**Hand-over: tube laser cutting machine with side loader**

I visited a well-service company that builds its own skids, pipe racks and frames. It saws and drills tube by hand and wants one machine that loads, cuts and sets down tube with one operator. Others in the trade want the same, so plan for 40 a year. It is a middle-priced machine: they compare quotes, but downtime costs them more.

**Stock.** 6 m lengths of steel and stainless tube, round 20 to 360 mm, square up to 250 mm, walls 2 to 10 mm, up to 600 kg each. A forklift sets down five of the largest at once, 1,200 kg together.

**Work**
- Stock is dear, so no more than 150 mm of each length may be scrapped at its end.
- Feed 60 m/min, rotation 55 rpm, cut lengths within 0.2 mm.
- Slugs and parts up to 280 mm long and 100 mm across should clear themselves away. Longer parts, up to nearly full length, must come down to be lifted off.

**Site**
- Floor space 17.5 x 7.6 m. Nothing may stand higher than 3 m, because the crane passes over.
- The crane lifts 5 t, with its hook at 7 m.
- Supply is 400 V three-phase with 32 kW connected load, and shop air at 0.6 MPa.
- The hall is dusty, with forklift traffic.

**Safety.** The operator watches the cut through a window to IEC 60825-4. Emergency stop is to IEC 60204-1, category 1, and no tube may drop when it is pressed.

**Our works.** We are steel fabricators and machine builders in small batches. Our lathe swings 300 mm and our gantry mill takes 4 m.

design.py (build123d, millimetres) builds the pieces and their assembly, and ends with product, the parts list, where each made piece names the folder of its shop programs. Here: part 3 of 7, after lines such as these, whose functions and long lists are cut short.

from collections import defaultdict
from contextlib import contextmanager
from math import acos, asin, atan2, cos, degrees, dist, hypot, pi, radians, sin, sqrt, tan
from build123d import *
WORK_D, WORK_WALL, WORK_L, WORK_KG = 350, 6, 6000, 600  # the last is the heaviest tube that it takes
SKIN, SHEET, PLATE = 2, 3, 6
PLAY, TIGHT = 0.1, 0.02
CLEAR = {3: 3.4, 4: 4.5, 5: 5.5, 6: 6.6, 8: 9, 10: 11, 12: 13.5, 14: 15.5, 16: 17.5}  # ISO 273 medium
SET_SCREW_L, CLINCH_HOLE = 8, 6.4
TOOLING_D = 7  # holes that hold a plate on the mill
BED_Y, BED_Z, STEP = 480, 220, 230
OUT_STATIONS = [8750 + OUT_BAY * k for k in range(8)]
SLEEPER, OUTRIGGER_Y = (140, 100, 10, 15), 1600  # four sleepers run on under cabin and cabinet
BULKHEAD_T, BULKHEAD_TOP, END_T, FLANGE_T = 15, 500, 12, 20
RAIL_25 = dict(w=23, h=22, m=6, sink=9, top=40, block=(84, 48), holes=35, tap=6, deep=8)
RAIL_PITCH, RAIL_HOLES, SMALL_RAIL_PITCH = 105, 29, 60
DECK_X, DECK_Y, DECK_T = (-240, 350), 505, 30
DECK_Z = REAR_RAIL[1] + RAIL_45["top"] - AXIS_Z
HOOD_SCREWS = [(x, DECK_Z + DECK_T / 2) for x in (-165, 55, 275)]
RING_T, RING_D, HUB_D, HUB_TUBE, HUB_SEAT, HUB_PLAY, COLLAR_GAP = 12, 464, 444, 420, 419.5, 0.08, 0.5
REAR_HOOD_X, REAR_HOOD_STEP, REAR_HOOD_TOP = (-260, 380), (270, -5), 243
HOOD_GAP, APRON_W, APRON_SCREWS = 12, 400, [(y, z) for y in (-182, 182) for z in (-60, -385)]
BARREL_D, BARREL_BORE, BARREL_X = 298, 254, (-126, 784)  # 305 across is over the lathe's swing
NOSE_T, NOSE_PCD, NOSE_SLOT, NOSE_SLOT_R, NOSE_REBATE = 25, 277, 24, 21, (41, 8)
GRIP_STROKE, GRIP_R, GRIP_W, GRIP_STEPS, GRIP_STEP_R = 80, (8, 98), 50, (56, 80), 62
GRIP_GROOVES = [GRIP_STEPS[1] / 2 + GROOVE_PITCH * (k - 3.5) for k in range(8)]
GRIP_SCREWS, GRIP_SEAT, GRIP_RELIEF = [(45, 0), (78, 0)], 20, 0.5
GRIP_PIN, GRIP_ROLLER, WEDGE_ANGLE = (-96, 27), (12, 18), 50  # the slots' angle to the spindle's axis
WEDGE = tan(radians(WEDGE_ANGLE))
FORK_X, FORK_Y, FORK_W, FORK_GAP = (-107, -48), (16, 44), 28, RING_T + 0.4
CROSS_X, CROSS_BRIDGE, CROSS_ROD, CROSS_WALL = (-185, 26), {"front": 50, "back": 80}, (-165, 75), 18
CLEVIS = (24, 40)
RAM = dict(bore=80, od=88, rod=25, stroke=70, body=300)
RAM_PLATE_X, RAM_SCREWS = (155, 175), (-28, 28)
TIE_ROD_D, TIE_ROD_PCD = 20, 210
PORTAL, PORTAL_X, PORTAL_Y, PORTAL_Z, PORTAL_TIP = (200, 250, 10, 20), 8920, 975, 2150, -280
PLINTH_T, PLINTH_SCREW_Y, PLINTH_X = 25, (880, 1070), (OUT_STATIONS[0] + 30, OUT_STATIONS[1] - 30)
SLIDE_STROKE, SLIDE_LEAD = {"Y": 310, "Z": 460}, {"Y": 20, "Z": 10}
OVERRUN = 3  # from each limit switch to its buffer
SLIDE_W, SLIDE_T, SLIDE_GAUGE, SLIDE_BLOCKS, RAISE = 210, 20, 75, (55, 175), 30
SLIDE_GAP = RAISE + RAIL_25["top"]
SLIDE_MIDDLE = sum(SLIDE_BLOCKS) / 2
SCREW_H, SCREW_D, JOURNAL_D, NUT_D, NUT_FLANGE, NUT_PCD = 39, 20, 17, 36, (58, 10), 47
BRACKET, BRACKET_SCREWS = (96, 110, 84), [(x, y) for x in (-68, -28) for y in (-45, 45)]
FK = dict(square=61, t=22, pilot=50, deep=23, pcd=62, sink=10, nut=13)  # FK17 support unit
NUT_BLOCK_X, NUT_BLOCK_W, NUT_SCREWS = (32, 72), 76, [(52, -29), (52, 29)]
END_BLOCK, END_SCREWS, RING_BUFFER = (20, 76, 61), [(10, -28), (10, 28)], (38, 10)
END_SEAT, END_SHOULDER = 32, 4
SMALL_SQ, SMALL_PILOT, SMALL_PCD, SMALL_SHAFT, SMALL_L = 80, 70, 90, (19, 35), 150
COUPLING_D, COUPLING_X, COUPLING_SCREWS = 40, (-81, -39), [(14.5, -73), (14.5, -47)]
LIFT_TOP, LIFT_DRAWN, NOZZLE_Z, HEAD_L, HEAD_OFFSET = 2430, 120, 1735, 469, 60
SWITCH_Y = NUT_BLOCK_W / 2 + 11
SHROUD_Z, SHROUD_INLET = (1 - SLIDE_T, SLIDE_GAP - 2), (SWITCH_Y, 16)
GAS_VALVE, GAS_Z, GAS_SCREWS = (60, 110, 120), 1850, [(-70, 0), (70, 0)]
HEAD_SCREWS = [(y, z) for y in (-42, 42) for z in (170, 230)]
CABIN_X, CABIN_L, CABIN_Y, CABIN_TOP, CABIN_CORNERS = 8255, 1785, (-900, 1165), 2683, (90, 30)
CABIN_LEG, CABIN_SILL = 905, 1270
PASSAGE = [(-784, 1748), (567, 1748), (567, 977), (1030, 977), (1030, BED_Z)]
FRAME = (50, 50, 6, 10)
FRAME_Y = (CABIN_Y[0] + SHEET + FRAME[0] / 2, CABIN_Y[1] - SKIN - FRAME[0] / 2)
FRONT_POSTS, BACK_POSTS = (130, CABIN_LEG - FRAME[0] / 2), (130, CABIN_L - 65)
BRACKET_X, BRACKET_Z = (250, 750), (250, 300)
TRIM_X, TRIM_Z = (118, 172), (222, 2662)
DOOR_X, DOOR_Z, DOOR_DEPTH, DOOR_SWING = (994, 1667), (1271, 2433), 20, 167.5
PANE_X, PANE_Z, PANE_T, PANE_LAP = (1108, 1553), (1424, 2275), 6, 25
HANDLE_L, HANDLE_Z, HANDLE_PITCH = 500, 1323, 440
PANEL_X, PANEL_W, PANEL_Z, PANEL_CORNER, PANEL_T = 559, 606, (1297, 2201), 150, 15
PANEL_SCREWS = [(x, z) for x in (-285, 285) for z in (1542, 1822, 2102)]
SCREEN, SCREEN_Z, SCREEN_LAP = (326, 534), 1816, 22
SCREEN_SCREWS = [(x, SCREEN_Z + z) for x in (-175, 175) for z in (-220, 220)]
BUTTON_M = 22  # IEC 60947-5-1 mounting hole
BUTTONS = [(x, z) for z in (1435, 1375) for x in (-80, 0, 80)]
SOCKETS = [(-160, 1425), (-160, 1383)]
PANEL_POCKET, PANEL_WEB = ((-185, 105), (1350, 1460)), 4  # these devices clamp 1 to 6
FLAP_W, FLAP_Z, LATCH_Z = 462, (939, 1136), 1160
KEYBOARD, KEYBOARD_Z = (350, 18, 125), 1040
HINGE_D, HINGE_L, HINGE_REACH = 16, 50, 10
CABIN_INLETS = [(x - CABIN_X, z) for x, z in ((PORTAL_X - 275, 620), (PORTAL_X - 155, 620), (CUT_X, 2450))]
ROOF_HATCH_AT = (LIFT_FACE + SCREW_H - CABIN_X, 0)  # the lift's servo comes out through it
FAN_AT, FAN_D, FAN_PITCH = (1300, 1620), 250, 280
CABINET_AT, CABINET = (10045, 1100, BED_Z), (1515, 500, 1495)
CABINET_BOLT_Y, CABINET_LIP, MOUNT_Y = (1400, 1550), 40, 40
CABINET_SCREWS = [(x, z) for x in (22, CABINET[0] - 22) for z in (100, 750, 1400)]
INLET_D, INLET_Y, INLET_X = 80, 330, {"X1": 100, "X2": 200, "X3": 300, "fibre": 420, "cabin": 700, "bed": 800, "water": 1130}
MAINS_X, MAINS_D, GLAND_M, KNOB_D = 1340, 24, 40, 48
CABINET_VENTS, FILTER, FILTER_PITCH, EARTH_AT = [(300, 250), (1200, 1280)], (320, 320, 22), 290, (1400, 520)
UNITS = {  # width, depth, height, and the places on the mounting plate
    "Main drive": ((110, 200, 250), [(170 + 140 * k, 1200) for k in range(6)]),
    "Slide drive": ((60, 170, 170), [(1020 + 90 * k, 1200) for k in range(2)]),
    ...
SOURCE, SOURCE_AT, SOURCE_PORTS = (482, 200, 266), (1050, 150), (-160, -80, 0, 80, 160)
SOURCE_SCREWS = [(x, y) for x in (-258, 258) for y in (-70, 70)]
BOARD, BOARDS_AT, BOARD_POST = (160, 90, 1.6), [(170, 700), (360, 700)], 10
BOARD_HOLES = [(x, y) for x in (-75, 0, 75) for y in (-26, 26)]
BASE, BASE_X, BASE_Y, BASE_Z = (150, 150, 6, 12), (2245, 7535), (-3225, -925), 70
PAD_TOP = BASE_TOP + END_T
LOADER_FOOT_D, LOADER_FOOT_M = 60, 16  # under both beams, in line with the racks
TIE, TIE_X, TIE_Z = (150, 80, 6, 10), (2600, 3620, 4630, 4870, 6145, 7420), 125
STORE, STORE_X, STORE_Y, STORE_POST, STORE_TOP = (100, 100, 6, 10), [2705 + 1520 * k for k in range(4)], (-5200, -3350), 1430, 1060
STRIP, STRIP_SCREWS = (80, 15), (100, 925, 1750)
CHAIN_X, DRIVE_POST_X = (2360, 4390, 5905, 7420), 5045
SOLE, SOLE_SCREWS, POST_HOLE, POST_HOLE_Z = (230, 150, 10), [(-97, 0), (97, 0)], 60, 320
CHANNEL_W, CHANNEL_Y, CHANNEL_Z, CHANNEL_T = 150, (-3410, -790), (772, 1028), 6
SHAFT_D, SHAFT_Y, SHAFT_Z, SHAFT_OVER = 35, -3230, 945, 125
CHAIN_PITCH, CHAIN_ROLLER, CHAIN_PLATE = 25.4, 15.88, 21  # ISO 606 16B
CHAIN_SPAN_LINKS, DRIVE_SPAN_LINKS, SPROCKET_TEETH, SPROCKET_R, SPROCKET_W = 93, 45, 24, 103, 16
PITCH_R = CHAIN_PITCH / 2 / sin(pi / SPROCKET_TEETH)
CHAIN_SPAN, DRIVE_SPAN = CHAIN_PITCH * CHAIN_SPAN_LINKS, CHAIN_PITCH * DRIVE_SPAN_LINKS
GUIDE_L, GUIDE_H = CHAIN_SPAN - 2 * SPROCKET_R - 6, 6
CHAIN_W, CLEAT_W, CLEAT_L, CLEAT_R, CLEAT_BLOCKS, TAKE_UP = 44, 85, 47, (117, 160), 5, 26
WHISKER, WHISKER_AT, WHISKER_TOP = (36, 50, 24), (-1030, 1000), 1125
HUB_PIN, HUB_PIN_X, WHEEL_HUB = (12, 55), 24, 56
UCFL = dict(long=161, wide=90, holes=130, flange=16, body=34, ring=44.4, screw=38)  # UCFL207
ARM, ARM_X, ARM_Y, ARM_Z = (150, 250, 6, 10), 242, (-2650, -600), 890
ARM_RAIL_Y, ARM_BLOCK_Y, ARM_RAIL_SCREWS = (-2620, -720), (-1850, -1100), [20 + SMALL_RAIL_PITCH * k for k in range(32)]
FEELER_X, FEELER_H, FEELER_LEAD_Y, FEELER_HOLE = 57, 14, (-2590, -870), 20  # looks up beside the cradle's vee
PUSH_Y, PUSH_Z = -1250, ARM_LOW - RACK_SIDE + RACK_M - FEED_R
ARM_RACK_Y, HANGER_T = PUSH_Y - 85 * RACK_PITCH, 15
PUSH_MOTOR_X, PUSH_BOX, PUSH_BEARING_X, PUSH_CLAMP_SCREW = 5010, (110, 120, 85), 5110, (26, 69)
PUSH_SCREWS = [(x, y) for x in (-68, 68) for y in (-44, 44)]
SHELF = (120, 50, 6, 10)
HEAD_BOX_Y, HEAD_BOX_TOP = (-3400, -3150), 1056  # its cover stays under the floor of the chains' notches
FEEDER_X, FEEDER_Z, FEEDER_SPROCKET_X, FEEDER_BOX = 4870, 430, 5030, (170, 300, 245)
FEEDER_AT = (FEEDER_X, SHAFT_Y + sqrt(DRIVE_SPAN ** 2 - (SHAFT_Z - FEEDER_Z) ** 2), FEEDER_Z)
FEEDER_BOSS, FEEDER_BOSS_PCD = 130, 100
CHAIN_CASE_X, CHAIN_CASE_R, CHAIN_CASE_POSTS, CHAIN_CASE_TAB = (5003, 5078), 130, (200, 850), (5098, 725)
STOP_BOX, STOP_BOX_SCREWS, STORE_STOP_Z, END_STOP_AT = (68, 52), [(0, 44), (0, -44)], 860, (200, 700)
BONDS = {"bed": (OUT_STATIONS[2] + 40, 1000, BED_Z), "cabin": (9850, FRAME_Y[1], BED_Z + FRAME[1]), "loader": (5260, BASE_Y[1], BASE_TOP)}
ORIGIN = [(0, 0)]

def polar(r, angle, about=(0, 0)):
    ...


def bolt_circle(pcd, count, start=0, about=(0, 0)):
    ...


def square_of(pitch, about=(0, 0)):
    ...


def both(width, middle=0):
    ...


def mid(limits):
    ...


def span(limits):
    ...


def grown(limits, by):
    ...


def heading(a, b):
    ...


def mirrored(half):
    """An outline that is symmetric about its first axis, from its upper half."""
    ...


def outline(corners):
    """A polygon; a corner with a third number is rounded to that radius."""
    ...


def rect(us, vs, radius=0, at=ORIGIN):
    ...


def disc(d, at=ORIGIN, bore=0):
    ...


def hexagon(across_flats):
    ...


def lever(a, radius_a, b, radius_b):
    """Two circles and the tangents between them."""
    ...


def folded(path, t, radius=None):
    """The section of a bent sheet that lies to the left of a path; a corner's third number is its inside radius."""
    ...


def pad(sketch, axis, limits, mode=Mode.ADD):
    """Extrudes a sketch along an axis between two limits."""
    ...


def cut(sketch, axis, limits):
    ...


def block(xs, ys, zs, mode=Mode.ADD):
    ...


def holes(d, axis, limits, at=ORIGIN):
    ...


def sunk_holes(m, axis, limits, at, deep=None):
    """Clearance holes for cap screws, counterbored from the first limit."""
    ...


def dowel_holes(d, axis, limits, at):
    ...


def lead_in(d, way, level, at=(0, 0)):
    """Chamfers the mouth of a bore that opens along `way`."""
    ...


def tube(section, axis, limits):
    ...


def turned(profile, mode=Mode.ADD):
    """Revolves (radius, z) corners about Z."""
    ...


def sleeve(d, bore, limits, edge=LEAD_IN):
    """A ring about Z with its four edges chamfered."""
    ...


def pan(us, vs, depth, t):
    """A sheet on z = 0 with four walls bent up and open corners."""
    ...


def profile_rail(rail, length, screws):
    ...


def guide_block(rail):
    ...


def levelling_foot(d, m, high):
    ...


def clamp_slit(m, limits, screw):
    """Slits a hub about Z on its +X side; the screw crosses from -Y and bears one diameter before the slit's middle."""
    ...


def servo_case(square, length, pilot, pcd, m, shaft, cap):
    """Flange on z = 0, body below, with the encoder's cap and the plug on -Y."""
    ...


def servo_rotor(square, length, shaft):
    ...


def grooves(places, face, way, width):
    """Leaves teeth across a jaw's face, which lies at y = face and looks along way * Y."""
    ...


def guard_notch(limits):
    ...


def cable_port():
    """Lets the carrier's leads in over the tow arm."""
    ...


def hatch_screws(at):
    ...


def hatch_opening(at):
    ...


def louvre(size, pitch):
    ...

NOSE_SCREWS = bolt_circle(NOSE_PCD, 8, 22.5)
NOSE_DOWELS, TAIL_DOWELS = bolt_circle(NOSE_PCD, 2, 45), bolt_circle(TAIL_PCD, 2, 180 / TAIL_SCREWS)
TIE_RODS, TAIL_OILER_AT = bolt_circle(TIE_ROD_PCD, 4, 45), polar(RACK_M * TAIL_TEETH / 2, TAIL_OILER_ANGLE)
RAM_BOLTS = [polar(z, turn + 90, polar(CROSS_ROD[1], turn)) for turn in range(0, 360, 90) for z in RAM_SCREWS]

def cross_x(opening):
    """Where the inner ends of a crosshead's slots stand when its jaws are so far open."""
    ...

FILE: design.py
def make_nose_plate():
    """Its four T-slots guide the sliders."""
    with BuildPart() as piece:
        pad(disc(BARREL_D), "X", (0, NOSE_T))
        sunk_holes(8, "X", (NOSE_T, 0), NOSE_SCREWS)
        sunk_holes(10, "X", (NOSE_T, 0), TIE_RODS)
        dowel_holes(8, "X", (0, NOSE_T), NOSE_DOWELS)
        holes(TOOLING_D, "X", (0, NOSE_T), bolt_circle(140, 4, 45))
        for sides in ((BARREL_D, NOSE_REBATE[0]), (NOSE_REBATE[0], BARREL_D)):
            cut(rect(*map(both, sides)), "X", (0, NOSE_REBATE[1] + PLAY / 2))
        for reach in ((NOSE_SLOT_R, BARREL_D), (-BARREL_D, -NOSE_SLOT_R)):
            cut(rect(reach, both(NOSE_SLOT), 6.5), "X", (0, NOSE_T))
            cut(rect(both(NOSE_SLOT), reach, 6.5), "X", (0, NOSE_T))
    return piece.part


def make_grip_slider():
    """Drawn shut, from the back of the nose plate: neck and flange in the T-slot, and behind it the fork that straddles a crosshead."""
    with BuildPart() as piece:
        end = GRIP_R[1] - 6
        block((NOSE_REBATE[1], NOSE_T + PLAY), (NOSE_SLOT_R + 7, end), both(NOSE_SLOT - PLAY))
        block((GRIP_RELIEF, NOSE_REBATE[1]), (NOSE_SLOT_R, end), both(NOSE_REBATE[0] - 1))
        block((FORK_X[0], GRIP_RELIEF), FORK_Y, both(FORK_W))
        cut(lever((FORK_X[0], 0), FORK_GAP / 2, (FORK_X[1], 0), FORK_GAP / 2), "Y", FORK_Y)
        dowel_holes(GRIP_ROLLER[0], "Z", both(FORK_W), [GRIP_PIN])
        holes(10, "X", (5, NOSE_T + 1), GRIP_SCREWS)
    return piece.part


def make_grip_jaw():
    """The point grips tube of 20 to 170 from outside, the two steps grip bores of 136 to 356 from inside."""
    with BuildPart() as piece:
        (inner, outer), half = GRIP_R, GRIP_W / 2
        pad(outline(mirrored([(inner, 3), (inner + half - 3, half), (outer - 10, half), (outer, 3)])), "X", (0, GRIP_STEPS[1]))
        block(GRIP_STEPS, (GRIP_STEP_R, outer), both(GRIP_W), Mode.SUBTRACT)
        grooves(GRIP_GROOVES, inner, -1, GRIP_W)
        grooves(GRIP_GROOVES[2:5], outer, 1, GRIP_W)
        grooves(GRIP_GROOVES[6:], GRIP_STEP_R, 1, GRIP_W)
        sunk_holes(10, "X", (GRIP_STEPS[1], 0), GRIP_SCREWS, GRIP_STEPS[1] - GRIP_SEAT)
    return piece.part


def make_grip_roller():
    with BuildPart() as piece:
        sleeve(GRIP_ROLLER[1], GRIP_ROLLER[0] + 0.04, both(RING_T))
    return piece.part


def crosshead(slit):
    """Its two wedge slots drive opposite jaws; the two crossheads pass through each other's slits."""
    thick, rim, r = both(RING_T), BARREL_BORE / 2 - 1.5, (GRIP_ROLLER[1] + PLAY) / 2
    flank = GRIP_PIN[1] + (r + CROSS_WALL) / cos(radians(WEDGE_ANGLE))
    half = [(CROSS_X[0], CROSS_ROD[1] + 20, 5), (-100, rim, 20), ((flank - rim) / WEDGE, rim, 10), (CROSS_X[1], flank - WEDGE * CROSS_X[1], 10)]
    pad(outline(mirrored(half)), "Z", thick)
    cut(rect(slit, both(FORK_GAP)), "Z", thick)
    for side in (-1, 1):
        cut(lever((0, side * GRIP_PIN[1]), r, (-GRIP_STROKE / WEDGE, side * (GRIP_PIN[1] + GRIP_STROKE)), r), "Z", thick)
    holes(CLEAR[12], "Z", thick, [(CROSS_ROD[0], y) for y in both(2 * CROSS_ROD[1])])
    holes(TOOLING_D, "Z", thick, square_of(80, (-100, 0)))


def make_front_crosshead():
    with BuildPart() as piece:
        crosshead((CROSS_X[0], CROSS_X[1] - CROSS_BRIDGE["front"]))
    return piece.part


def make_back_crosshead():
    with BuildPart() as piece:
        crosshead((CROSS_X[0] + CROSS_BRIDGE["back"], CROSS_X[1]))
    return piece.part


def make_grip_cylinder():
    with BuildPart() as piece:
        pad(disc(RAM["od"]), "X", (0, RAM["body"]))
        holes(RAM["bore"], "X", (30, 60 + RAM["stroke"]))
        holes(RAM["rod"] + PLAY, "X", (30, RAM["body"]))
        holes(8, "X", (0, 18), [(0, z) for z in RAM_SCREWS])
    return piece.part


def make_grip_rod():
    """Lies along -X from the screw that clamps its clevis on the crosshead."""
    with BuildPart() as piece:
        piston, cheek = RAM_PLATE_X[1] + 31.5 - cross_x(0) - CROSS_ROD[0], CLEVIS[1] / 2
        pad(disc(RAM["bore"] - PLAY), "X", (piston, piston + 30))
        pad(disc(RAM["rod"]), "X", (piston, -40))
        block((-40, 14), both(CLEVIS[0]), both(CLEVIS[1]))
        block((-24, 14), both(CLEVIS[0]), both(RING_T), Mode.SUBTRACT)
        holes(CLEAR[12], "Z", (0, cheek))
        holes(12, "Z", (-cheek, 0))
    return piece.part


def make_cylinder_plate():
    with BuildPart() as piece:
        pad(disc(BARREL_BORE - 1, bore=40), "X", RAM_PLATE_X)
        holes(CLEAR[8], "X", RAM_PLATE_X, RAM_BOLTS)
        holes(CLEAR[10], "X", RAM_PLATE_X, TIE_RODS)
    return piece.part


def make_tie_rod():
    """Four of them tie the cylinder plate to the nose plate, and carry the cylinders' 23 kN along their length."""
    with BuildPart() as piece:
        ends = (RAM_PLATE_X[1], BARREL_X[1])
        pad(disc(TIE_ROD_D), "X", ends)
        for end in ends:
            holes(10, "X", both(56, end))
    return piece.part


def rear_hood_path():
    (y, z), side = REAR_HOOD_STEP, DECK_Y + SKIN
    half = [(side, DECK_Z), (side, z), (y, z), (y, REAR_HOOD_TOP)]
    return [*half, *[(-u, v) for u, v in reversed(half)]]


def rear_hood_end():
    first, *corners, last = rear_hood_path()
    pad(outline([first, *[(*c, 2 * SKIN) for c in corners], last]), "X", (0, SKIN))
    guard_notch((0, SKIN))

def make_rear_hood():
    with BuildPart() as piece:
        pad(folded(rear_hood_path(), SKIN), "X", grown(REAR_HOOD_X, -SKIN))
        holes(CLEAR[6], "Y", both(3 * DECK_Y), HOOD_SCREWS)
        cable_port()
    return piece.part


def make_rear_hood_back():
    with BuildPart() as piece:
        rear_hood_end()
        cut(rect(both(240), both(8), 3, [(-200, -120 - 24 * k) for k in range(8)]), "X", (0, SKIN))  # vents
    return piece.part


def make_rear_hood_front():
    with BuildPart() as piece:
        rear_hood_end()
        cut(lever((0, 0), BARREL_D / 2 + HOOD_GAP, (0, 2 * DECK_Z), BARREL_D / 2 + HOOD_GAP), "X", (0, SKIN))
        holes(CLINCH_HOLE, "X", (0, SKIN), APRON_SCREWS)
    return piece.part


def make_rear_hood_apron():
    """Closes the slot by which the hood comes down over the barrel."""
    with BuildPart() as piece:
        pad(rect(both(APRON_W), (DECK_Z, 0), 4), "X", (0, SKIN))
        holes(BARREL_D + 2 * HOOD_GAP, "X", (0, SKIN))
        holes(CLEAR[5], "X", (0, SKIN), APRON_SCREWS)
    return piece.part


def make_workpiece():
    with BuildPart() as piece:
        pad(disc(WORK_D, bore=WORK_D - 2 * WORK_WALL), "X", (0, WORK_L))
    return piece.part


# ======== Portal and head slides
def slide_length(axis):
    return SLIDE_STROKE[axis] + sum(SLIDE_BLOCKS)


def slide_rail_screws(axis):
    return list(range(25, slide_length(axis) - 20, SMALL_RAIL_PITCH))


def shroud_screws(axis):
    return [(x, -SLIDE_T / 2) for x in (55, slide_rail_screws(axis)[-1] - SMALL_RAIL_PITCH / 2)]


def slide_end(axis):
    """Where the end block stands."""
    return NUT_BLOCK_X[1] + NUT_FLANGE[1] + SLIDE_STROKE[axis] + RING_BUFFER[1]


def switch_places(axis):
    return [(x, SWITCH_Y) for x in (NUT_BLOCK_X[0] + OVERRUN, NUT_BLOCK_X[1] + SLIDE_STROKE[axis] - OVERRUN)]


def base_rail_screws(axis):
    return [(x, y) for x in slide_rail_screws(axis) for y in both(2 * SLIDE_GAUGE)]


SLIDE_SCREWS = [p for x in SLIDE_BLOCKS for y in both(2 * SLIDE_GAUGE) for p in square_of(RAIL_25["holes"], (x, y))]
SWITCH_SCREWS = [(-12, 0), (12, 0)]


def slide_base(axis):
    thick = (-SLIDE_T, 0)
    pad(rect((-BRACKET[0], slide_length(axis)), both(SLIDE_W)), "Z", thick)
    holes(6, "Z", thick, base_rail_screws(axis))
    holes(8, "Z", thick, BRACKET_SCREWS + [(slide_end(axis) + x, y) for x, y in END_SCREWS])
    holes(5, "Z", thick, [(x + u, y + v) for x, y in switch_places(axis) for u, v in SWITCH_SCREWS])
    for edge in both(SLIDE_W):
        holes(5, "Y", both(38, edge), shroud_screws(axis))


def rail_riser(axis):
    block((0, slide_length(axis)), both(RAISE), (0, RAISE))
    holes(CLEAR[6], "Z", (0, RAISE), [(x, 0) for x in slide_rail_screws(axis)])


def shroud(axis):
    """With its twin and an end, it shields rails and screw from spatter, up to the plate that slides over them."""
    pad(rect((0, slide_length(axis) + SKIN), SHROUD_Z), "Y", both(SKIN))
    holes(CLEAR[5], "Y", both(SKIN), shroud_screws(axis))


def ball_screw(axis):
    end, back = slide_end(axis), -FK["deep"] - FK["nut"] - 1
    for d, limits in ((14, (back - 22, back)), (JOURNAL_D, (back, FK["t"])), (SCREW_D, (FK["t"], end + END_SHOULDER)), (15 + TIGHT / 2, (end + END_SHOULDER, end + 15))):  # k5 seat of the 6002
        pad(disc(d), "X", limits)


def ball_nut():
    flange = (NUT_BLOCK_X[1], NUT_BLOCK_X[1] + NUT_FLANGE[1])
    pad(disc(NUT_D - 0.04, bore=SCREW_D + 0.06), "X", NUT_BLOCK_X)
    pad(disc(NUT_FLANGE[0], bore=SCREW_D + 0.06), "X", flange)
    holes(CLEAR[5], "X", flange, bolt_circle(NUT_PCD, 4, 45))


def make_plinth_foot():
    with BuildPart() as piece:
        pad(rect(both(SLEEPER[0]), both(PORTAL[1] + 16), 5), "Z", (0, PLINTH_T))
        holes(CLEAR[10], "Z", (0, PLINTH_T), [(0, y - PORTAL_Y) for y in PLINTH_SCREW_Y])
    return piece.part


def make_plinth():
    with BuildPart() as piece:
        tube(PORTAL, "X", (0, span(PLINTH_X)))
    return piece.part


def make_column():
    with BuildPart() as piece:
        tube(PORTAL, "Z", (0, PORTAL_Z - PORTAL[1] / 2 - BED_Z - PLINTH_T - PORTAL[0]))
        holes(6, "X", (0, PORTAL[0]), [(y, GAS_Z - BED_Z - PLINTH_T - PORTAL[0]) for y, _ in GAS_SCREWS])
    return piece.part


def make_gas_valve():
    with BuildPart() as piece:
        block((0, GAS_VALVE[0]), both(GAS_VALVE[1]), both(GAS_VALVE[2]))
        pad(rect(both(GAS_VALVE[1] + 50), both(40), 5), "X", (0, PLATE))
        holes(CLEAR[6], "X", (0, PLATE), GAS_SCREWS)
    return piece.part


def make_portal_beam():
    with BuildPart() as piece:
        tube(PORTAL, "Y", (PORTAL_TIP, PORTAL_Y + PORTAL[1] / 2))
    return piece.part


def make_cross_base():
    with BuildPart() as piece:
        slide_base("Y")
    return piece.part


def make_lift_base():
    """The cross slide's saddle, and the base of the lift."""
    with BuildPart() as piece:
        slide_base("Z")
        for m, points in ((6, SLIDE_SCREWS), (8, NUT_SCREWS)):
            sunk_holes(m, "Z", (0, -SLIDE_T), [(LIFT_TOP - PORTAL_Z + y, SLIDE_MIDDLE - x) for x, y in points])
    return piece.part


def make_head_plate():
    with BuildPart() as piece:
        pad(rect((10, LIFT_TOP - NOZZLE_Z - 140), both(SLIDE_W), 8), "Z", (0, SLIDE_T))
        sunk_holes(6, "Z", (SLIDE_T, 0), SLIDE_SCREWS)
        sunk_holes(8, "Z", (SLIDE_T, 0), NUT_SCREWS)
        holes(6, "Z", (0, SLIDE_T), [(LIFT_TOP - NOZZLE_Z - z, y) for y, z in HEAD_SCREWS])
    return piece.part


def make_cross_riser():
    with BuildPart() as piece:
        rail_riser("Y")
    return piece.part


def make_lift_riser():
    with BuildPart() as piece:
        rail_riser("Z")
    return piece.part


def make_cross_shroud():
    with BuildPart() as piece:
        shroud("Y")
    return piece.part


def make_lift_shroud():
    with BuildPart() as piece:
        shroud("Z")
    return piece.part


def make_shroud_end():
    with BuildPart() as piece:
        pad(rect(both(SLIDE_W + 2 * SKIN), SHROUD_Z), "X", (0, SKIN))
        holes(FEELER_HOLE, "X", (0, SKIN), [SHROUD_INLET])
    return piece.part


def make_cross_rail():
    with BuildPart() as piece:
        profile_rail(RAIL_25, slide_length("Y"), slide_rail_screws("Y"))
    return piece.part


def make_lift_rail():
    with BuildPart() as piece:
        profile_rail(RAIL_25, slide_length("Z"), slide_rail_screws("Z"))
    return piece.part


def make_small_block():
    with BuildPart() as piece:
        guide_block(RAIL_25)
    return piece.part


def make_motor_bracket():
    with BuildPart() as piece:
        length, axis = (-BRACKET[0], 0), (0, SCREW_H)
        block(length, both(BRACKET[1]), (0, BRACKET[2]))
        holes(FK["pilot"], "X", length, [axis])
        holes(SMALL_PILOT, "X", (length[0], length[0] + 4), [axis])
        lead_in(SMALL_PILOT, "-X", length[0], axis)
        lead_in(FK["pilot"], "+X", length[1], axis)
        holes(6, "X", (length[0], length[0] + 18), bolt_circle(SMALL_PCD, 4, 45, axis))
        holes(6, "X", (-16, 0), bolt_circle(FK["pcd"], 4, 45, axis))
        holes(CLEAR[8], "Z", (0, BRACKET[2]), BRACKET_SCREWS)
        holes(9, "Z", (SCREW_H, BRACKET[2]), [(x, -r) for r, x in COUPLING_SCREWS])
    return piece.part


def make_nut_block():
    with BuildPart() as piece:
        block(NUT_BLOCK_X, both(NUT_BLOCK_W), (10, SLIDE_GAP))
        holes(NUT_D, "X", NUT_BLOCK_X, [(0, SCREW_H)])
        lead_in(NUT_D, "+X", NUT_BLOCK_X[1], (0, SCREW_H))
        holes(5, "X", (NUT_BLOCK_X[1] - 14, NUT_BLOCK_X[1]), bolt_circle(NUT_PCD, 4, 45, (0, SCREW_H)))
        holes(8, "Z", (SLIDE_GAP - 18, SLIDE_GAP), NUT_SCREWS)
    return piece.part


def make_end_block():
    with BuildPart() as piece:
        block((0, END_BLOCK[0]), both(END_BLOCK[1]), (0, END_BLOCK[2]))
        holes(END_SEAT - 4, "X", (0, END_BLOCK[0]), [(0, SCREW_H)])
        holes(END_SEAT - TIGHT, "X", (END_SHOULDER, END_BLOCK[0]), [(0, SCREW_H)])  # N7 seat of the 6002
        lead_in(END_SEAT - TIGHT, "+X", END_BLOCK[0], (0, SCREW_H))
        holes(CLEAR[8], "Z", (0, END_BLOCK[2]), END_SCREWS)
    return piece.part


def make_screw_support():
    with BuildPart() as piece:
        pad(rect(both(FK["square"]), both(FK["square"]), 6), "X", (0, FK["t"]))
        pad(disc(FK["pilot"] - 0.04), "X", (1 - FK["deep"], 0))
        holes(26 + PLAY, "X", (-FK["deep"], FK["t"]))
        holes(34 + PLAY, "X", both(20 + PLAY))
        sunk_holes(6, "X", (FK["t"], 0), bolt_circle(FK["pcd"], 4, 45), FK["sink"])
    return piece.part


def make_screw_support_ring():
    with BuildPart() as piece:
        pad(disc(26, bore=JOURNAL_D), "X", (-FK["deep"], FK["t"]))
        pad(disc(34, bore=JOURNAL_D), "X", both(20))
    return piece.part


def make_end_bearing_outer():
    with BuildPart() as piece:
        pad(disc(END_SEAT, bore=20.5), "Z", (0, 9))
    return piece.part


def make_end_bearing_inner():
    with BuildPart() as piece:
        pad(disc(20.4, bore=15), "Z", (0, 9))
    return piece.part


def make_cross_screw():
    with BuildPart() as piece:
        ball_screw("Y")
    return piece.part


def make_cross_nut():
    with BuildPart() as piece:
        ball_nut()
    return piece.part


def make_lift_screw():
    with BuildPart() as piece:
        ball_screw("Z")
    return piece.part


def make_lift_nut():
    with BuildPart() as piece:
        ball_nut()
    return piece.part


def make_buffer_ring():
    with BuildPart() as piece:
        pad(disc(RING_BUFFER[0], bore=SCREW_D + 2), "X", (0, RING_BUFFER[1]))
    return piece.part


def make_coupling():
    with BuildPart() as piece:
        pad(disc(COUPLING_D, bore=14), "Z", COUPLING_X)
        holes(SMALL_SHAFT[0], "Z", (COUPLING_X[0], mid(COUPLING_X)))
        cut(disc(COUPLING_D, bore=COUPLING_D - 8), "Z", both(6, mid(COUPLING_X)))
        for end, screw in zip(COUPLING_X, COUPLING_SCREWS):
            clamp_slit(4, both(span(COUPLING_X) - 2, end), screw)
    return piece.part


def make_slide_servo():
    with BuildPart() as piece:
        servo_case(SMALL_SQ, SMALL_L - 25, SMALL_PILOT, SMALL_PCD, 6, SMALL_SHAFT[0], (60, 25))
    return piece.part


def make_slide_servo_rotor():
    with BuildPart() as piece:
        servo_rotor(SMALL_SQ, SMALL_L - 25, SMALL_SHAFT)
    return piece.part


def make_limit_switch():
    with BuildPart() as piece:
        pad(rect(both(36), both(16), 2), "Z", (0, 30))
        holes(CLEAR[5], "Z", (0, 30), SWITCH_SCREWS)
    return piece.part


def make_cutting_head():
    """From the nozzle's tip: sensor cone, cover glass drawer, focus and collimator housings, QBH socket."""
    with BuildPart() as piece:
        block((-HEAD_OFFSET, -40), both(99), (150, 250))
        pad(rect((-40, 88), both(69), 6), "Z", (110, 300))
        pad(rect(both(69), both(69), 10), "Z", (300, 415))
        turned([(0, 14), (12, 14), (12, 28), (20, 28), (20, 38), (17, 38), (30, 85), (30, 110), (0, 110)])
        turned([(0, 415), (25, 415), (25, 452), (16, 460), (16, HEAD_L), (0, HEAD_L)])
        block((88, 93), both(56), (120, 145))
        pad(disc(18, [(62, y) for y in both(26)]), "Z", (300, 322))
        holes(CLEAR[6], "X", (-HEAD_OFFSET, -40), HEAD_SCREWS)
        holes(11, "Z", (14, 120))
    return piece.part


def make_nozzle():
    with BuildPart() as piece:
        turned([(1, 0), (3, 0), (14, 10), (14, 14), (5.5, 14), (5.5, 19), (4, 19)])
    return piece.part


# ======== Cabin, from its left wall
FRONT_WALL = (CABIN_Y[0], CABIN_Y[0] + SHEET)
DOOR_SWITCH_AT = (DOOR_X[0] + 18, mid(DOOR_Z))
FRONT_NUTS = [(PANEL_X + x, z) for x, z in PANEL_SCREWS] + [(DOOR_SWITCH_AT[0], DOOR_SWITCH_AT[1] + z) for z, _ in SWITCH_SCREWS]
ROOF_SCREWS = hatch_screws(ROOF_HATCH_AT)
CONSOLE_SCREWS = [(x, z) for x in FRONT_POSTS for z in (900, 2300)]


def make_cabin_front():
    with BuildPart() as piece:
        front, back = CABIN_Y[0], PASSAGE[0][0]
        pad(folded([(0, back), (0, front, CABIN_CORNERS[0]), (CABIN_L, front, CABIN_CORNERS[1]), (CABIN_L, back)], SHEET), "Z", (BED_Z - 10, CABIN_TOP))
        cut(rect((CABIN_LEG, 2 * CABIN_L), (0, CABIN_SILL)), "Y", (front, back))
        cut(rect(grown(DOOR_X, -30), (0, DOOR_Z[1] - 30), 10), "Y", FRONT_WALL)
        cut(rect(both(PANEL_W - 200, PANEL_X), (PANEL_Z[0] + 58, PANEL_Z[1] - 60), 5), "Y", FRONT_WALL)
        cut(rect(both(FLAP_W + 2, PANEL_X), FLAP_Z), "Y", FRONT_WALL)
        holes(BUTTON_M + 0.3, "Y", FRONT_WALL, [(PANEL_X, LATCH_Z)])
        holes(CLINCH_HOLE, "Y", FRONT_WALL, FRONT_NUTS)
    return piece.part


def make_cabin_side():
    """Chucks and cable carriers pass through its opening."""
    with BuildPart() as piece:
        back = CABIN_Y[1] - SKIN
        pad(outline([*PASSAGE, (back, BED_Z), (back, CABIN_TOP), (PASSAGE[0][0], CABIN_TOP)]), "X", (0, SKIN))
    return piece.part


def make_cabin_back():
    with BuildPart() as piece:
        pad(rect((0, CABIN_L), (BED_Z, CABIN_TOP)), "Y", (-SKIN, 0))
        holes(FAN_D, "Y", (-SKIN, 0), [FAN_AT])
        holes(CLINCH_HOLE, "Y", (-SKIN, 0), square_of(FAN_PITCH, FAN_AT))
        holes(INLET_D, "Y", (-SKIN, 0), CABIN_INLETS)
    return piece.part


def make_cabin_roof():
    with BuildPart() as piece:
        pad(outline([(0, CABIN_Y[0], CABIN_CORNERS[0] + SHEET), (CABIN_L, CABIN_Y[0], CABIN_CORNERS[1] + SHEET), (CABIN_L, CABIN_Y[1]), (0, CABIN_Y[1])]), "Z", (0, SKIN))
        cut(hatch_opening(ROOF_HATCH_AT), "Z", (0, SKIN))
        holes(CLINCH_HOLE, "Z", (0, SKIN), ROOF_SCREWS)
    return piece.part


def make_cabin_post():
    with BuildPart() as piece:
        tube(FRAME, "Z", (0, CABIN_TOP - FRAME[1] - BED_Z))
    return piece.part


def make_console_post():
    with BuildPart() as piece:
        tube(FRAME, "Z", (0, CABIN_TOP - FRAME[1] - BED_Z))
        holes(5, "Y", (0, FRAME[1]), [(0, z - BED_Z) for _, z in CONSOLE_SCREWS[:2]])
    return piece.part


def make_cabin_rail():
    with BuildPart() as piece:
        tube(FRAME, "X", both(span(BACK_POSTS) + FRAME[0]))
    return piece.part


def make_cabin_joist():
    with BuildPart() as piece:
        tube(FRAME, "Y", both(span(FRAME_Y) - FRAME[0]))
    return piece.part


def sill(posts, screws):
    tube(FRAME, "X", both(span(posts) - FRAME[0]))
    sunk_holes(10, "Z", (FRAME[1] / 2, -FRAME[1] / 2), [(x - mid(posts), 0) for x in screws])


def make_front_sill():
    with BuildPart() as piece:
        sill(FRONT_POSTS, BRACKET_X)
    return piece.part


def make_back_sill():
    with BuildPart() as piece:
        sill(BACK_POSTS, [x - CABIN_X for x in OUT_STATIONS[:2]])
        holes(6, "Z", (0, FRAME[1]), [(BONDS["cabin"][0] - CABIN_X - mid(BACK_POSTS), 0)])
    return piece.part


def make_cabin_bracket():
    with BuildPart() as piece:
        block(both(FRAME[0]), (FRAME_Y[0] - 20, -BED_Y), BRACKET_Z)
        holes(10, "Z", (BRACKET_Z[1] - 25, BRACKET_Z[1]), [(0, FRAME_Y[0])])
    return piece.part


def make_console_back():
    with BuildPart() as piece:
        pad(rect(grown(FRONT_POSTS, 20), (850, 2350), 5), "Y", (0, SKIN))
        holes(CLEAR[5], "Y", (0, SKIN), CONSOLE_SCREWS)
    return piece.part


def make_trim_strip():
    with BuildPart() as piece:
        pad(rect(both(span(TRIM_X)), TRIM_Z, 2), "Y", (-SHEET, 0))
    return piece.part


def make_door():
    with BuildPart() as piece:
        pan(both(span(DOOR_X)), both(span(DOOR_Z)), DOOR_DEPTH, SKIN)
        cut(rect(both(span(PANE_X)), both(span(PANE_Z)), 15), "Z", (0, SKIN))
        holes(CLEAR[6], "Z", (0, SKIN), [(x, mid(DOOR_Z) - HANDLE_Z) for x in both(HANDLE_PITCH)])
    return piece.part


def make_pane():
    """A certified laser safety window, which its maker cuts to size."""
    with BuildPart() as piece:
        pad(rect(both(span(PANE_X) + 2 * PANE_LAP), both(span(PANE_Z) + 2 * PANE_LAP), 15), "Z", (0, PANE_T))
    return piece.part


def make_door_handle():
    with BuildPart() as piece:
        legs = [(x, 0) for x in both(HANDLE_PITCH)]
        pad(rect(both(30), (-42, -30), 4), "X", both(HANDLE_L))
        pad(disc(18, legs), "Z", (-30, 0))
        holes(6, "Z", (-14, 0), legs)
    return piece.part


def make_hinge_leaf():
    with BuildPart() as piece:
        pad(disc(HINGE_D), "Z", (-HINGE_L, 0))
        block(both(10), (0, HINGE_REACH), (-HINGE_L, -4))
        turned([(0, 0), (4, 0), (4, 36), (5, 36), (5, 40), (0, 40)])
    return piece.part


def make_hinge_knuckle():
    with BuildPart() as piece:
        pad(disc(HINGE_D), "Z", (0, HINGE_L))
        block(both(10), (0, HINGE_REACH), (4, HINGE_L))
        turned([(0, 0), (4.02, 0), (4.02, 35.98), (5.02, 35.98), (5.02, 41), (0, 41)], Mode.SUBTRACT)
    return piece.part


def make_door_switch():
    with BuildPart() as piece:
        pad(rect(both(36), both(24), 2), "Z", (0, 13))
        sunk_holes(5, "Z", (13, 0), SWITCH_SCREWS)
    return piece.part


def make_door_magnet():
    with BuildPart() as piece:
        pad(rect(both(36), both(22), 2), "Z", (-4, 0))
    return piece.part


def make_operator_panel():
    with BuildPart() as piece:
        half, (low, high), thick = PANEL_W / 2, PANEL_Z, (-PANEL_T, 0)
        side = [(half - PANEL_CORNER, low, 30), (half, low + PANEL_CORNER, 30), (half, high, 25)]
        pad(outline([*side, *[(-x, z, r) for x, z, r in reversed(side)]]), "Y", thick)
        cut(rect(both(SCREEN[0] + 1), both(SCREEN[1] + 1, SCREEN_Z), 3), "Y", thick)
        holes(BUTTON_M + 0.3, "Y", thick, BUTTONS + SOCKETS)
        cut(rect(*PANEL_POCKET, 8), "Y", (PANEL_WEB - PANEL_T, 0))
        holes(CLEAR[5], "Y", thick, PANEL_SCREWS)
        holes(5, "Y", (-10, 0), SCREEN_SCREWS)
    return piece.part


def make_screen():
    with BuildPart() as piece:
        pad(rect(both(SCREEN[0]), both(SCREEN[1], SCREEN_Z), 3), "Y", (1 - PANEL_T, 45))
        pad(rect(both(SCREEN[0] + 2 * SCREEN_LAP), both(SCREEN[1] + 2 * SCREEN_LAP, SCREEN_Z), 5), "Y", (0, SHEET))
        holes(CLEAR[5], "Y", (0, SHEET), SCREEN_SCREWS)
    return piece.part


def panel_device(cap):
    turned([(0, -40), (BUTTON_M / 2, -40), (BUTTON_M / 2, 0), (14.5, 0), (14.5, 4), (11, 4), (11, cap), (0, cap)])


def make_button():
    with BuildPart() as piece:
        panel_device(9)
    return piece.part


def make_stop_button():
    with BuildPart() as piece:
        panel_device(12)
        pad(disc(30), "Z", (12, 22))
    return piece.part


def make_socket():
    with BuildPart() as piece:
        panel_device(3)
        block(both(13), both(6), (-8, 3), Mode.SUBTRACT)
    return piece.part


def make_key_switch():
    with BuildPart() as piece:
        panel_device(6)
        block(both(2), both(9), (-8, 6), Mode.SUBTRACT)
    return piece.part


def make_button_nut():
    with BuildPart() as piece:
        pad(hexagon(27), "Z", (0, 6))
        holes(BUTTON_M, "Z", (0, 6))
    return piece.part


def make_keyboard_flap():
    with BuildPart() as piece:
        pad(rect(both(FLAP_W), (FLAP_Z[0] + 4, FLAP_Z[1] - 1), 2), "Y", FRONT_WALL)
        cut(rect(both(150), both(40, FLAP_Z[1]), 15), "Y", FRONT_WALL)
    return piece.part


def make_flap_stop():
    with BuildPart() as piece:
        pad(rect(both(30), both(30), 3), "Y", (0, SHEET))
    return piece.part


def make_keyboard():
    with BuildPart() as piece:
        pad(rect(both(KEYBOARD[0]), both(KEYBOARD[2]), 6), "Y", (0, KEYBOARD[1] - 3))
        pad(rect(both(KEYBOARD[0] - 20), both(17), 2, [(0, 21 * k) for k in range(-2, 3)]), "Y", (KEYBOARD[1] - 3, KEYBOARD[1]))
    return piece.part


def make_fume_fan():
    with BuildPart() as piece:
        pad(rect(both(FAN_PITCH + 30), both(FAN_PITCH + 30), 10), "Y", (0, SHEET))
        pad(disc(FAN_D + 6), "Y", (0, 260))
        holes(FAN_D, "Y", (SHEET, 260))
        cut(rect(both(160), both(8), at=[(0, 16 * k) for k in range(-5, 6)]), "Y", (0, SHEET))
        pad(disc(110), "Y", (60, 220))
        block(both(FAN_D + 2), (120, 200), both(4))
        holes(CLEAR[5], "Y", (0, SHEET), square_of(FAN_PITCH))
    return piece.part


# ======== Cabinet
def unit_screws(name):
    (_, _, high), spots = UNITS[name]
    return [(x, z + end) for x, z in spots for end in both(high + 38)]


def cabinet_unit(name):
    """A case on a back plate with two holes, with a terminal strip at top and bottom."""
    width, depth, high = UNITS[name][0]
    pad(rect(both(width), both(high + 56), 3), "Y", (0, SKIN))
    pad(rect(both(width), both(high), 3), "Y", (SKIN, depth))
    block(both(width - 10), (depth - 45, depth - 15), both(high + 24))
    holes(CLEAR[5], "Y", (0, SKIN), [(0, z) for z in both(high + 38)])


CABINET_VENT_SCREWS = [p for at in CABINET_VENTS for p in square_of(FILTER_PITCH, at)]
CABINET_BOLTS = [(x - 30 - CABINET_AT[0], y - CABINET_AT[1]) for x in OUT_STATIONS[2:4] for y in CABINET_BOLT_Y]


def make_cabinet_shell():
    with BuildPart() as piece:
        width, depth, high = CABINET
        pad(folded([(CABINET_LIP, depth), (0, depth), (0, 0), (width, 0), (width, depth), (width - CABINET_LIP, depth)], SKIN), "Z", (PLATE, high - SKIN))
        holes(CLINCH_HOLE, "Y", both(10, depth), CABINET_SCREWS)
    return piece.part


def make_cabinet_floor():
    with BuildPart() as piece:
        pad(rect((0, CABINET[0]), (0, CABINET[1]), 2 * SKIN), "Z", (0, PLATE))
        holes(INLET_D, "Z", (0, PLATE), [(x, INLET_Y) for x in INLET_X.values()])
        holes(GLAND_M + 0.5, "Z", (0, PLATE), [(MAINS_X, INLET_Y)])
        holes(CLEAR[10], "Z", (0, PLATE), CABINET_BOLTS)
        holes(6, "Z", (0, PLATE), [(SOURCE_AT[0] + x, SOURCE_AT[1] + y) for x, y in SOURCE_SCREWS])
    return piece.part


def make_cabinet_roof():
    with BuildPart() as piece:
        pad(rect((0, CABINET[0]), (0, CABINET[1]), 2 * SKIN), "Z", (-SKIN, 0))
    return piece.part


def make_cabinet_cover():
    with BuildPart() as piece:
        pad(rect((4, CABINET[0] - 4), (10, CABINET[2] - 6), 4), "Y", (0, SKIN))
        holes(CLEAR[5], "Y", (0, SKIN), CABINET_SCREWS)
        holes(FILTER_PITCH, "Y", (0, SKIN), CABINET_VENTS)
        holes(CLINCH_HOLE, "Y", (0, SKIN), CABINET_VENT_SCREWS)
        holes(KNOB_D + 2, "Y", (0, SKIN), UNITS["Breaker"][1])
    return piece.part


def make_cabinet_filter():
    with BuildPart() as piece:
        louvre(FILTER, FILTER_PITCH)
    return piece.part


def make_cabinet_fan():
    with BuildPart() as piece:
        louvre(FILTER, FILTER_PITCH)
        pad(disc(FILTER_PITCH - 5, bore=FILTER_PITCH - 11), "Y", (0, 38))
        pad(disc(90), "Y", (0, 34))
    return piece.part


def make_mounting_plate():
    with BuildPart() as piece:
        left, right = 60, CABINET[0] - 60
        pad(folded([(right, SKIN), (right, MOUNT_Y), (left, MOUNT_Y), (left, SKIN)], PLATE), "Z", (450, CABINET[2] - 80))
        holes(5, "Y", (0, MOUNT_Y), [p for name in UNITS for p in unit_screws(name)])
        holes(3, "Y", (0, MOUNT_Y), [(u + x, v + z) for u, v in BOARDS_AT for x, z in BOARD_HOLES])
        holes(6, "Y", (0, MOUNT_Y), [EARTH_AT])
    return piece.part


def make_main_drive():
    with BuildPart() as piece:
        cabinet_unit("Main drive")
    return piece.part


def make_slide_drive():
    with BuildPart() as piece:
        cabinet_unit("Slide drive")
    return piece.part


def make_inverter():
    with BuildPart() as piece:
        cabinet_unit("Inverter")
    return piece.part


def make_breaker():
    """Its extension shaft carries the knob through the cabinet's cover."""
    with BuildPart() as piece:
        cabinet_unit("Breaker")
        cover = CABINET[1] - MOUNT_Y
        pad(rect(both(12), both(12)), "Y", (SKIN, cover))
        pad(disc(KNOB_D), "Y", (cover - 6, cover + 12))
        pad(rect(both(12), both(KNOB_D - 4), 4), "Y", (cover, cover + 32))
    return piece.part


def make_branch_breakers():
    with BuildPart() as piece:
        cabinet_unit("Branch breakers")
    return piece.part


def make_drive_breakers():
    with BuildPart() as piece:
        cabinet_unit("Drive breakers")
    return piece.part


def make_contactor():
    with BuildPart() as piece:
        cabinet_unit("Contactor")
    return piece.part


def make_power_supply():
    with BuildPart() as piece:
        cabinet_unit("Power supply")
    return piece.part


def make_fuse_block():
    with BuildPart() as piece:
        cabinet_unit("Fuse block")
    return piece.part


def make_safety_relay():
    with BuildPart() as piece:
        cabinet_unit("Safety relay")
    return piece.part


def make_stop_box():
    with BuildPart() as piece:
        side, high = STOP_BOX
        pad(rect(both(side), both(side + 36), 5), "Z", (0, SHEET))
        pad(rect(both(side), both(side), 5), "Z", (0, high))
        turned([(0, high), (14, high), (14, high + 14), (20, high + 14), (20, high + 26, 6), (0, high + 26)])
        holes(CLEAR[5], "Z", (0, SHEET), STOP_BOX_SCREWS)
    return piece.part


def make_bus_terminal():
    with BuildPart() as piece:
        cabinet_unit("Bus terminal")
    return piece.part


def make_laser_source():
    with BuildPart() as piece:
        width, depth, high = SOURCE
        pad(rect(both(width + 60), both(depth), 5), "Z", (0, PLATE))
        pad(rect(both(width), both(depth), 5), "Z", (0, high))
        pad(disc(24, [(x, 0) for x in SOURCE_PORTS]), "Z", (high, high + 15))
        holes(CLEAR[6], "Z", (0, PLATE), SOURCE_SCREWS)
    return piece.part


def make_valve_board():
    with BuildPart() as piece:
        pad(rect(both(BOARD[0]), both(BOARD[1])), "Z", (0, BOARD[2]))
        holes(3.2, "Z", (0, BOARD[2]), BOARD_HOLES)
    return piece.part


def make_earth_stud():
    with BuildPart() as piece:
        pad(hexagon(10), "Z", (0, 10))
        pad(disc(6), "Z", (-8, 20))
    return piece.part


def make_board_post():
    with BuildPart() as piece:
        pad(hexagon(5.5), "Z", (0, BOARD_POST))
        pad(disc(3), "Z", (-6, 0))
        holes(3, "Z", (3, BOARD_POST))
    return piece.part


# ======== Loader
SHAFT_X = (CHAIN_X[0] - SHAFT_OVER, CHAIN_X[-1] + SHAFT_OVER)
PUSH_X = (CHAIN_X[0] + 60, CHAIN_X[-1] + ARM_X + 60)
SHAFTS = [(SHAFT_Y, SHAFT_Z), (SHAFT_Y + CHAIN_SPAN, SHAFT_Z)]
PAD_SCREWS = [p for y in ARM_BLOCK_Y for p in square_of(RAIL_25["holes"], (y, ARM_Z))]
SHELF_TOP = PUSH_Z - PUSH_BOX[2]
SHELF_X = (CHAIN_X[1] + CHANNEL_W / 2 + HANGER_T, PUSH_BEARING_X)
CASE_POSTS = [polar(along, heading(FEEDER_AT[1:], SHAFTS[0]), FEEDER_AT[1:]) for along in CHAIN_CASE_POSTS]
BOSS_X, BOSS_SCREWS = CHAIN_CASE_X[0] - SHEET - FEEDER_X, bolt_circle(FEEDER_BOSS_PCD, 4, 45)


def base_beam():
    tube(BASE, "X", (0, span(BASE_X)))
    holes(LOADER_FOOT_M, "Z", (-BASE[1], 0), [(x - BASE_X[0], 0) for x in STORE_X])


def bearing_bolts(centres):
    return [(y, z + end) for y, z in centres for end in both(UCFL["holes"])]


def bearing_plate(ys, zs):
    pad(rect(ys, zs, 3), "X", (0, HANGER_T))
    holes(SHAFT_D + 15, "X", (0, HANGER_T))
    holes(14, "X", (0, HANGER_T), bearing_bolts(ORIGIN))


def drive_shaft_holes():
    holes(SHAFT_D + 15, "X", (0, CHANNEL_T), SHAFTS[:1])
    holes(CLEAR[14], "X", (0, CHANNEL_T), bearing_bolts(SHAFTS[:1]))


def conveyor_side():
    """The idler's bearings slide in slots to tension the chain."""
    pad(rect(CHANNEL_Y, CHANNEL_Z), "X", (0, CHANNEL_T))
    drive_shaft_holes()
    for width, at in ((SHAFT_D + 15, SHAFTS[1:]), (CLEAR[14], bearing_bolts(SHAFTS[1:]))):
        cut(rect(both(width + TAKE_UP), both(width), 7, at), "X", (0, CHANNEL_T))


def chain_loop(length):
    """Its side plates straddle the sprockets. The links are drawn as one band, less the room that the teeth sweep"""
    def track(r):
        return lever((0, 0), r, (length, 0), r)

    pad(track(PITCH_R + CHAIN_PLATE / 2), "X", both(CHAIN_W))
    cut(track(PITCH_R - CHAIN_PLATE / 2), "X", both(CHAIN_W))
    cut(track(PITCH_R - CHAIN_ROLLER / 2), "X", both(SPROCKET_W + 1))
    holes(2 * SPROCKET_R, "X", both(SPROCKET_W + 1), [(0, 0), (length, 0)])


def on_chain(link):
    """The place of a conveyor chain's link: its X runs with the chain, its Y outward from the line between the shafts."""
    half, along = divmod(link, CHAIN_SPAN_LINKS + SPROCKET_TEETH // 2)
    wrapped = 360 / SPROCKET_TEETH * max(0, along - CHAIN_SPAN_LINKS)
    return Pos(half * CHAIN_SPAN, 0) * Rot(0, 0, 180 * half) * Pos(CHAIN_PITCH * min(along, CHAIN_SPAN_LINKS), 0) * Rot(0, 0, -wrapped)

def chain_case(r, limits):
    """The outline round the motor's sprocket and up both strands; it ends just short of the head box."""
    pad(lever(FEEDER_AT[1:], r, SHAFTS[0], r), "X", limits)
    cut(rect((CHANNEL_Y[0], HEAD_BOX_Y[1] + PLATE), (0, STORE_POST)), "X", limits)


def pinned_shaft(limits, pins):
    pad(disc(SHAFT_D), "X", (0, span(limits)))
    holes(HUB_PIN[0] - 2 * TIGHT, "Z", both(SHAFT_D), [(x + HUB_PIN_X - limits[0], 0) for x in pins])


def make_loader_front_beam():
    with BuildPart() as piece:
        base_beam()
    return piece.part


def make_loader_back_beam():
    with BuildPart() as piece:
        base_beam()
        holes(6, "Z", (0, BASE[1]), [(BONDS["loader"][0] - BASE_X[0], 0)])
    return piece.part


def make_loader_tie():
    with BuildPart() as piece:
        tube(TIE, "Y", both(span(BASE_Y) - BASE[0]))
    return piece.part


def make_loader_strut():
    """Keeps the loader at its distance from the tube axis."""
    with BuildPart() as piece:
        block(both(60), (BASE_Y[1] - 30, -BED_Y), (0, 40))
        holes(CLEAR[10], "Z", (0, 40), [(0, BASE_Y[1])])
    return piece.part


def make_strut_pad():
    with BuildPart() as piece:
        pad(rect(both(60), both(60), 5), "Z", (0, END_T))
        holes(10, "Z", (0, END_T))
    return piece.part


def make_sole_pad():
    with BuildPart() as piece:
        pad(rect(both(SOLE[0]), both(SOLE[1] - 30), 5), "Z", (0, END_T))
        holes(10, "Z", (0, END_T), SOLE_SCREWS)
    return piece.part


def make_loader_foot():
    with BuildPart() as piece:
        levelling_foot(LOADER_FOOT_D, LOADER_FOOT_M, 110)
    return piece.part


def make_store_post():
    with BuildPart() as piece:
        tube(STORE, "Z", (0, STORE_POST - BASE_Z - 2 * SHEET))
        holes(5, "Y", (0, STORE[1]), [(x, STORE_STOP_Z - BASE_Z - SHEET + z) for x, z in STOP_BOX_SCREWS])
    return piece.part


def make_store_leg():
    with BuildPart() as piece:
        tube(STORE, "Z", (0, STORE_TOP - STORE[1] - BASE_Z))
    return piece.part


def make_store_arm():
    with BuildPart() as piece:
        tube(STORE, "Y", (0, span(STORE_Y)))
        holes(6, "Z", (0, STORE[1]), [(0, y) for y in STRIP_SCREWS])
    return piece.part


def make_store_tie():
    with BuildPart() as piece:
        tube(STORE, "Y", (0, span(STORE_Y) - STORE[0]))
    return piece.part


def make_store_cap():
    with BuildPart() as piece:
        pad(rect(both(STORE[0]), both(STORE[1]), STORE[3]), "Z", (-SHEET, 0))
    return piece.part


def make_wear_strip():
    with BuildPart() as piece:
        block(both(STRIP[0]), (0, span(STORE_Y) - 5), (0, STRIP[1]))
        sunk_holes(6, "Z", (STRIP[1], 0), [(0, y - 5) for y in STRIP_SCREWS])
    return piece.part


def make_conveyor_sole():
    with BuildPart() as piece:
        pad(rect(both(SOLE[0]), both(SOLE[1]), 5), "Z", (0, SOLE[2]))
        holes(CLEAR[10], "Z", (0, SOLE[2]), SOLE_SCREWS)
    return piece.part


def make_conveyor_post():
    with BuildPart() as piece:
        tube(BASE, "Z", (0, CHANNEL_Z[0] - PAD_TOP - SOLE[2]))
        holes(POST_HOLE, "Y", both(BASE[1]), [(0, POST_HOLE_Z - PAD_TOP - SOLE[2])])
    return piece.part


def make_drive_post():
    with BuildPart() as piece:
        tube(BASE, "Z", (0, CHANNEL_Z[0] - PAD_TOP - SOLE[2]))
        holes(6, "Y", (0, BASE[1]), [(CHAIN_CASE_TAB[0] - DRIVE_POST_X, CHAIN_CASE_TAB[1] - PAD_TOP - SOLE[2])])
    return piece.part


def make_conveyor_floor():
    with BuildPart() as piece:
        pad(rect(both(CHANNEL_W - 2 * CHANNEL_T), both(span(CHANNEL_Y))), "Z", (0, CHANNEL_T))
    return piece.part


def make_conveyor_left_side():
    with BuildPart() as piece:
        conveyor_side()
        holes(70, "X", (0, CHANNEL_T), [(y, ARM_Z) for y in ARM_BLOCK_Y])
        holes(5, "X", (0, CHANNEL_T), [(WHISKER_AT[0] + y, WHISKER_AT[1]) for y, _ in SWITCH_SCREWS])
    return piece.part


def make_conveyor_right_side():
    with BuildPart() as piece:
        conveyor_side()
        holes(CLEAR[6], "X", (0, CHANNEL_T), PAD_SCREWS)
    return piece.part


def make_conveyor_nose():
    with BuildPart() as piece:
        pad(rect(both(CHANNEL_W), both(span(CHANNEL_Z)), 2), "Y", (-SHEET, 0))
    return piece.part


def make_conveyor_deck():
    with BuildPart() as piece:
        pad(rect(both(CHANNEL_W - 2 * CHANNEL_T), both(GUIDE_L)), "Z", (-CHANNEL_T, 0))
    return piece.part


def make_chain_guide():
    """The chain's rollers run on it, between their side plates."""
    with BuildPart() as piece:
        block(both(15), both(GUIDE_L), (0, GUIDE_H))
    return piece.part


def make_shaft_hanger():
    with BuildPart() as piece:
        bearing_plate(both(SHELF[0] + 20), (SHELF_TOP - SHELF[1] - 8 - PUSH_Z, CHANNEL_Z[0] + 70 - PUSH_Z))
    return piece.part


def make_shelf():
    with BuildPart() as piece:
        tube(SHELF, "X", (0, span(SHELF_X)))
        holes(6, "Z", (0, SHELF[1]), [(PUSH_MOTOR_X + x - SHELF_X[0], y) for x, y in PUSH_SCREWS])
    return piece.part


def make_shelf_end():
    with BuildPart() as piece:
        bearing_plate(both(SHELF[0] + 20), (SHELF_TOP - SHELF[1] - 8 - PUSH_Z, 88))
    return piece.part


def make_head_box_floor():
    with BuildPart() as piece:
        pad(rect(both(CHANNEL_W - 2 * CHANNEL_T), both(span(HEAD_BOX_Y))), "Z", (0, CHANNEL_T))
    return piece.part


def make_head_box_side():
    with BuildPart() as piece:
        (front, back), low = HEAD_BOX_Y, CHANNEL_Z[0]
        pad(outline([(front, low), (back, low), (back, HEAD_BOX_TOP), (front, HEAD_BOX_TOP, 60)]), "X", (0, CHANNEL_T))
        drive_shaft_holes()
    return piece.part


def make_nut_plate():
    """Takes a flange bearing's screws behind a thin wall."""
    with BuildPart() as piece:
        bearing_plate(both(76), both(UCFL["long"]))
    return piece.part


def make_head_box_cover():
    with BuildPart() as piece:
        front, back = HEAD_BOX_Y
        pad(folded([(front, CHANNEL_Z[0]), (front, HEAD_BOX_TOP, 60), (back, HEAD_BOX_TOP)], SKIN), "X", both(CHANNEL_W + 8))
    return piece.part


def make_flange_bearing():
    with BuildPart() as piece:
        for end in both(UCFL["holes"]):
            pad(lever((0, 0), UCFL["wide"] / 2, (0, end), (UCFL["long"] - UCFL["holes"]) / 2), "X", (0, UCFL["flange"]))
        pad(disc(UCFL["wide"] - 4), "X", (0, UCFL["body"]))
        holes(48 + PLAY, "X", (0, UCFL["body"]))
        holes(60 + PLAY, "X", both(12 + PLAY, 19))
        holes(16, "X", (0, UCFL["flange"]), bearing_bolts(ORIGIN))
    return piece.part


def make_flange_bearing_ring():
    with BuildPart() as piece:
        pad(disc(48, bore=SHAFT_D), "X", (1.5, UCFL["ring"]))
        pad(disc(60, bore=SHAFT_D), "X", both(12, 19))
        holes(6, "Z", (0, SHAFT_D), [(UCFL["screw"], 0)])
    return piece.part


def make_sprocket():
    with BuildPart() as piece:
        pad(disc(2 * SPROCKET_R), "X", both(SPROCKET_W))
        for turn in range(0, 360, 360 // SPROCKET_TEETH):
            cut(lever(polar(PITCH_R, turn), 8, polar(PITCH_R + 12, turn), 12.5), "X", both(SPROCKET_W))
        pad(disc(WHEEL_HUB), "X", (0, HUB_PIN_X + 14))
        holes(SHAFT_D + 0.03, "X", (-SPROCKET_W, 2 * HUB_PIN_X))
        holes(HUB_PIN[0], "Z", both(WHEEL_HUB), [(HUB_PIN_X, 0)])
    return piece.part


def make_conveyor_chain():
    with BuildPart() as piece:
        chain_loop(CHAIN_SPAN)
    return piece.part


def make_cleats():
    """One short block on each outer link; five make a cleat, and a tube lies in the notch between two cleats.
    The links' lugs are drawn as one band"""
    with BuildPart() as piece:
        root, (low, high), (back, front) = PITCH_R + CHAIN_PLATE / 2, CLEAT_R, both(CLEAT_L)
        with BuildSketch() as blocks:
            add(lever((0, 0), root + 4, (CHAIN_SPAN, 0), root + 4))
            for k in range(CHAIN_SPAN_LINKS + SPROCKET_TEETH // 2):
                first, last = k % CLEAT_BLOCKS == 0, (k + 1) % CLEAT_BLOCKS == 0
                add(on_chain(2 * k + 1) * outline([(back, root + 1), (front, root + 1), (front, low if last else high), (back, low if first else high)]))
            add(lever((0, 0), root - 4, (CHAIN_SPAN, 0), root - 4), mode=Mode.SUBTRACT)
        pad(blocks.sketch, "X", both(CLEAT_W))
        cut(lever((0, 0), root, (CHAIN_SPAN, 0), root), "X", both(CHAIN_W))
    return piece.part


def make_drive_chain():
    with BuildPart() as piece:
        chain_loop(dist(SHAFTS[0], FEEDER_AT[1:]))
    return piece.part
